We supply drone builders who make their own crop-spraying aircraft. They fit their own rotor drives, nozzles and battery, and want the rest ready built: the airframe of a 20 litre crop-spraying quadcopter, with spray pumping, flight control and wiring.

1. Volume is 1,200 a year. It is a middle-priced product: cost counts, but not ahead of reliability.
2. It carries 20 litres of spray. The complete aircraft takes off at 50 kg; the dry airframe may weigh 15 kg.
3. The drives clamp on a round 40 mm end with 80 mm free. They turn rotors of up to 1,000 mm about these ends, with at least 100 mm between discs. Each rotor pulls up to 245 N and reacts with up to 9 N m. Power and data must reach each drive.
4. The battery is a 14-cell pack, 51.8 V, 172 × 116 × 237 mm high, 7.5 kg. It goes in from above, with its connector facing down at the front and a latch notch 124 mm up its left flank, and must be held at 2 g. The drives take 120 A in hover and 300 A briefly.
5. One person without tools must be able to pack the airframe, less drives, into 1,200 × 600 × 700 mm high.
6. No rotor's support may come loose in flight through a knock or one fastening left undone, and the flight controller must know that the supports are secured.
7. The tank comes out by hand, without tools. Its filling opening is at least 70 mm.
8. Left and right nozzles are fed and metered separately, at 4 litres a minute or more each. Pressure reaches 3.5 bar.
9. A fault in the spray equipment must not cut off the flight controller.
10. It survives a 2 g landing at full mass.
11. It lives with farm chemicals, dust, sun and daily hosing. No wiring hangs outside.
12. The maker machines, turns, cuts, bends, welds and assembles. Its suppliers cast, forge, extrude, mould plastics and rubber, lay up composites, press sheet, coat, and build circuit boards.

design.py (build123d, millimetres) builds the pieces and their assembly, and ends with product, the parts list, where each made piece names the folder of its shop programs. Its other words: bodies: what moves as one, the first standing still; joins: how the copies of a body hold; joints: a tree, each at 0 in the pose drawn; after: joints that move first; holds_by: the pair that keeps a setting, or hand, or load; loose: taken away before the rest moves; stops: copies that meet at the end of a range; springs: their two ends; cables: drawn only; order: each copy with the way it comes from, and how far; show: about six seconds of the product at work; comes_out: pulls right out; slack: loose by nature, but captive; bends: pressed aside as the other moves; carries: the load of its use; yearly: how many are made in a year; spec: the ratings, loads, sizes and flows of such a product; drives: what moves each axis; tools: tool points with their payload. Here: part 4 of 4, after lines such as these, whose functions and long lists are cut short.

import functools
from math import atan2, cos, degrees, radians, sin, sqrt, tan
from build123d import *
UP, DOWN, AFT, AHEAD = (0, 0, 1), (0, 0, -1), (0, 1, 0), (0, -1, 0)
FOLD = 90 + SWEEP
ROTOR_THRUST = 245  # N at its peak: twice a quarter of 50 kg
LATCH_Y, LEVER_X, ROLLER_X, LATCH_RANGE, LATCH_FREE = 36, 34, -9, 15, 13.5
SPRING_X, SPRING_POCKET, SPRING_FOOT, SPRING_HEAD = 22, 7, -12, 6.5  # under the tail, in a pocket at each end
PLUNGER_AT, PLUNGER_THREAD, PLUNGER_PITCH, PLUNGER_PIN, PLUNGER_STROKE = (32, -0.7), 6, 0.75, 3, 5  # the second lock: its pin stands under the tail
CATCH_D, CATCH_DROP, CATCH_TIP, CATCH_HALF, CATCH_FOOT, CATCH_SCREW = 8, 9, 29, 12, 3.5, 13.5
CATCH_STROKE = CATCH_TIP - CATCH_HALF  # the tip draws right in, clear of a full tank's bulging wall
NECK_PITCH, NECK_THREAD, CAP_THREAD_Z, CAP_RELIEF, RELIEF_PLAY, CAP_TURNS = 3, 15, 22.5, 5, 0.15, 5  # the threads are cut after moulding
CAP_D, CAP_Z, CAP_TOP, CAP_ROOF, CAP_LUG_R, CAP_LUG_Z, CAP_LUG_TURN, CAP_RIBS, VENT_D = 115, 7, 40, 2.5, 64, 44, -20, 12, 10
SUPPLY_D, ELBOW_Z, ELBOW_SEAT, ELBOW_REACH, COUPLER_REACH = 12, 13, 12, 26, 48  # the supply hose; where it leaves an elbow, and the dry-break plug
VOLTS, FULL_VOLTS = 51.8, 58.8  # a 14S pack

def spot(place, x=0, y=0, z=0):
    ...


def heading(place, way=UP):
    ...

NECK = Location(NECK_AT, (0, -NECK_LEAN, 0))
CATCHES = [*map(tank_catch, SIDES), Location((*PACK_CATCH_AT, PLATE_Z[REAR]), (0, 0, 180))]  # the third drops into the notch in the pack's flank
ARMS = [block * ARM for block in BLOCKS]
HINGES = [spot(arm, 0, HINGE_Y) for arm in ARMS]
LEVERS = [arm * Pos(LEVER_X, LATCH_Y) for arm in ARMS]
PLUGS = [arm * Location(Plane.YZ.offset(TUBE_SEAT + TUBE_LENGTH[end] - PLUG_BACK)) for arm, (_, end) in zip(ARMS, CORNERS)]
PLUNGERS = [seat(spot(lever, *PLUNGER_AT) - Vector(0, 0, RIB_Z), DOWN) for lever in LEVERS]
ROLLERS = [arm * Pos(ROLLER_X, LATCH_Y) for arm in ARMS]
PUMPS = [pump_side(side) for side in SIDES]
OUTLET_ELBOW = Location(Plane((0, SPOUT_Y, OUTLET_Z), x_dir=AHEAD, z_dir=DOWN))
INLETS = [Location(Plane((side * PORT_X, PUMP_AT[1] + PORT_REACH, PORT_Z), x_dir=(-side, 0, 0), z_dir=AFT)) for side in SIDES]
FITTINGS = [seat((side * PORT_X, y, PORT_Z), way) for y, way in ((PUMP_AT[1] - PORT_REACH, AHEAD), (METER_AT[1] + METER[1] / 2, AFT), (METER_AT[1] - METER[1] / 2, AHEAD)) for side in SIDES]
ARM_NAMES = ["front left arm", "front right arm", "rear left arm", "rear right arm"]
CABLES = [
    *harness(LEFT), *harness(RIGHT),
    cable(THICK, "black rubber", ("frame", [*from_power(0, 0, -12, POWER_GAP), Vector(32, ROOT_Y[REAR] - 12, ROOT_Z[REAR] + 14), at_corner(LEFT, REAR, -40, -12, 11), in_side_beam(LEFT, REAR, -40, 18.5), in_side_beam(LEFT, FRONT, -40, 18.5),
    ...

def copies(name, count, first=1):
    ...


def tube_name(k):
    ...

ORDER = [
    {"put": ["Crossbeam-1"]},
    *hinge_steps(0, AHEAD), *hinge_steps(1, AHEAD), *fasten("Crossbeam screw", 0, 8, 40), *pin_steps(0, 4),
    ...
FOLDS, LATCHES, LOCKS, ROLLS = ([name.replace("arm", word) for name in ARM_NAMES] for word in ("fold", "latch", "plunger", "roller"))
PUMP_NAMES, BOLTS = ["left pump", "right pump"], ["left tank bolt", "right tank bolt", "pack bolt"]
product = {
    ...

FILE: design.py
    "joins": [
        *([f"{a}-{n}", f"{b}-{n}", how] for n in range(1, 5) for a, b, how in (
            ("Hinge pin", "Hinge block", "press"), ("Roller dowel", "Hinge block", "press"), ("Lever dowel", "Arm sleeve", "press"), ("Loom bush", "Hinge block", "press"), ("Lock switch", "Hinge block", "glue"),
            ("Arm buffer", "Hinge block", "glue"), ("Clip liner", "Arm clip", "glue"), ("Arm plug", "Plug holder", "press"), ("Root plug", "Root socket", "press"))),
        *([f"Hinge bush-{k + 1}", f"Arm sleeve-{k // 2 + 1}", "press"] for k in range(8)),
        *([tube_name(k), f"Arm sleeve-{k + 1}", "clamp"] for k in range(4)),
        *([f"Plug holder-{k + 1}", tube_name(k), "press"] for k in range(4)),
        *([f"Shear pin-{k + 1}", f"Hinge block-{n}", "press"] for k, n in enumerate((1, 1, 2, 2, 3, 3, 4, 4, 1, 1, 3, 3, 2, 2, 4, 4))),
        *([f"Shear pin-{k + 1}", beam, "press"] for k, beam in enumerate(name for name in ("Crossbeam-1", "Crossbeam-2", "Left beam-1", "Right beam-1") for _ in range(4))),
        *([f"Meter hose-{n}", f"Hose fitting-{n + k}", "press"] for n in (1, 2) for k in (0, 2)), ["Cross hose-1", "Elbow-1", "press"], ["Cross hose-1", "Inlet tee-1", "press"],
        *([name, "Power board-1", "solder"] for name in copies("Root socket", 4)), ["Potting-1", "Power housing-1", "glue"],
        ["Tank pad-1", "Left beam-1", "glue"], ["Tank pad-2", "Right beam-1", "glue"],
        *([name, "Nose housing-1", "press"] for name in copies("Nose insert", 4)),
        *([name, "Tail housing-1", "press"] for name in copies("Tail insert", 2)),
        ["Filler neck-1", "Tank-1", "weld"], ["Outlet neck-1", "Tank-1", "weld"], ["Catch cup-1", "Tank-1", "weld"], ["Catch cup-2", "Tank-1", "weld"],  # spin-welded
        ["Strainer-1", "Filler neck-1", "rests"], ["Vent-1", "Cap-1", "snap"], ["Vent seal-1", "Vent-1", "press"], ["Cap seal-1", "Cap-1", "press"], ["Battery socket-1", "Power board-1", "solder"],
    ],
    "joints": [
        # Open, the hook holds an arm; folded, its clip does, with 15 N m. Only the hook is listed
        *({"name": FOLDS[k], "type": "hinge", "on": "frame", "moves": ARM_NAMES[k], "at": HINGES[k], "axis": -heading(ARMS[k]), "range": [0, FOLD], "after": {LOCKS[k]: PLUNGER_STROKE, LATCHES[k]: LATCH_FREE},
           "holds_by": [f"Latch lever-{k + 1}", f"Latch roller-{k + 1}"]} for k in range(4)),
        *({"name": LATCHES[k], "type": "hinge", "on": ARM_NAMES[k], "moves": LATCHES[k], "at": LEVERS[k].position, "axis": -heading(ARMS[k]), "range": [0, LATCH_RANGE], "after": {LOCKS[k]: PLUNGER_STROKE}}
          for k in range(4)),
        *({"name": LOCKS[k], "type": "slide", "on": ARM_NAMES[k], "moves": LOCKS[k], "at": PLUNGERS[k].position, "axis": DOWN, "range": [0, PLUNGER_STROKE],
           "holds_by": [f"Plunger pin-{k + 1}", f"Plunger body-{k + 1}"]} for k in range(4)),
        *({"name": name, "type": "hinge", "on": "frame", "moves": name, "at": roller.position, "axis": UP} for name, roller in zip(ROLLS, ROLLERS)),
        *({"name": name, "type": "slide", "on": "frame", "moves": name, "at": spot(CATCHES[k], z=-CATCH_DROP), "axis": heading(CATCHES[k], (-1, 0, 0)), "range": [0, CATCH_STROKE],
           "holds_by": [f"Catch bolt-{k + 1}", f"Catch body-{k + 1}"]} for k, name in enumerate(BOLTS)),
        *({"name": name, "type": "hinge", "on": "frame", "moves": name, "at": pump.position, "axis": (-1, 0, 0)} for name, pump in zip(PUMP_NAMES, PUMPS)),
        {"name": "tank lift", "type": "slide", "on": "frame", "moves": "tank", "at": (0, 0, 420), "axis": UP, "range": [0, 420], "comes_out": True,
         "after": {name: CATCH_STROKE for name in BOLTS[:2]}, "holds_by": ["Catch bolt-1", "Catch cup-1"]},
        {"name": "hose plug", "type": "slide", "on": "tank", "moves": "hose plug", "at": spot(OUTLET_ELBOW, z=ELBOW_Z), "axis": AHEAD, "range": [0, 20], "loose": True},  # pulled before the tank is lifted
        {"name": "cock", "type": "hinge", "on": "tank", "moves": "cock", "at": OUTLET_ELBOW.position, "axis": UP, "range": [0, 90], "holds_by": ["Cock plug-1", "Cock body-1"]},
        {"name": "cap", "type": "screw", "on": "tank", "moves": "cap", "at": NECK.position, "axis": heading(NECK), "pitch": NECK_PITCH, "range": [0, 360 * CAP_TURNS], "comes_out": True},
        {"name": "tether eyelet", "type": "hinge", "on": "cap", "moves": "tether eyelet", "at": spot(NECK, z=CAP_TOP), "axis": heading(NECK), "slack": True},  # the cord keeps it from turning with the cap
    ],
    "stops": [
        *({"joint": FOLDS[k], "at": 0, "between": [f"Arm sleeve-{k + 1}", f"Hinge block-{k + 1}"]} for k in range(4)),
        *({"joint": FOLDS[k], "at": FOLD, "between": [tube_name(k), f"Clip liner-{k + 1}"]} for k in range(4)),
        *({"joint": LATCHES[k], "at": at, "between": [f"Latch lever-{k + 1}", f"Arm sleeve-{k + 1}"]} for k in range(4) for at in (0, LATCH_RANGE)),
        *({"joint": LOCKS[k], "at": at, "between": [f"Plunger pin-{k + 1}", f"Plunger body-{k + 1}"]} for k in range(4) for at in (0, PLUNGER_STROKE)),
        *({"joint": name, "at": at, "between": [f"Catch bolt-{k + 1}", f"Catch body-{k + 1}"]} for k, name in enumerate(BOLTS) for at in (0, CATCH_STROKE)),
        {"joint": "tank lift", "at": 0, "between": ["Tank-1", "Tank pad-1"]},
    ],
    "bends": [pair for k in range(4) for pair in ([f"Clip liner-{k + 1}", tube_name(k)], [f"Arm buffer-{k + 1}", f"Arm sleeve-{k + 1}"])],
    "springs": [{"copy": f"Latch spring-{k + 1}", "from": [ARM_NAMES[k], spot(LEVERS[k], SPRING_X, SPRING_FOOT)], "to": [LATCHES[k], spot(LEVERS[k], SPRING_X, SPRING_HEAD)]} for k in range(4)],
    "drives": [{"joint": name, "by": [f"Pump body-{k + 1}", f"Pump rotor-{k + 1}"], "rated": 0.15, "peak": 0.24, "speed": 18000} for k, name in enumerate(PUMP_NAMES)],
    "cables": CABLES,
    "order": ORDER,
    "show": [
        {"move": {name: PLUNGER_STROKE for name in LOCKS}, "seconds": 0.2},
        {"move": {name: LATCH_FREE for name in LATCHES}, "seconds": 0.3},
        {"move": {name: FOLD for name in FOLDS}, "seconds": 1.6},
        {"move": {name: 0 for name in FOLDS}, "seconds": 1.6},
        {"move": {name: 0 for name in LATCHES}, "seconds": 0.3},
        {"move": {name: 0 for name in LOCKS}, "seconds": 0.2},
        {"move": {"cock": 90, "cap": 360 * CAP_TURNS, "tether eyelet": -360 * CAP_TURNS}, "seconds": 0.8},
        {"move": {"cock": 0, "cap": 0, "tether eyelet": 0}, "seconds": 0.8},
        {"move": {name: 1440 for name in PUMP_NAMES}, "seconds": 1.2, "steady": True},
    ],
    "tools": [{"on": "Tank-1", "at": (0, 0, 380), "payload_kg": 20}],
    "carries": [{"on": ["Tank-1"], "newtons": 200}, {"on": ["Battery seat-1"], "newtons": 150}],  # the liquid, and the 7.5 kg pack at 2 g
    "spec": {
        "grams": 13000,
        "volts": VOLTS,
        "loads": [{"on": tube_name(k), "newtons": ROTOR_THRUST, "way": UP, "at": PLUGS[k].position} for k in (0, 2)],
        # The cock shuts the tank. In flight the nozzles, which come with the drives and bring their hoses to the meter's outlets, shut by their own valves.
        "flows": [{"of": "water", "bar": 0.05, "in": (0, 0, 300), "out": spot(OUTLET_ELBOW, COUPLER_REACH - 2, 0, ELBOW_Z), "open": {"cock": 0}, "shut": {"cock": 90}, "bore": 8},
                  *({"of": "water", "bar": 3.5, "in": spot(INLETS[1], 0, ELBOW_REACH - 2, ELBOW_Z), "out": spot(outlet, z=11), "bore": 4} for outlet in FITTINGS[4:])],
    },
}
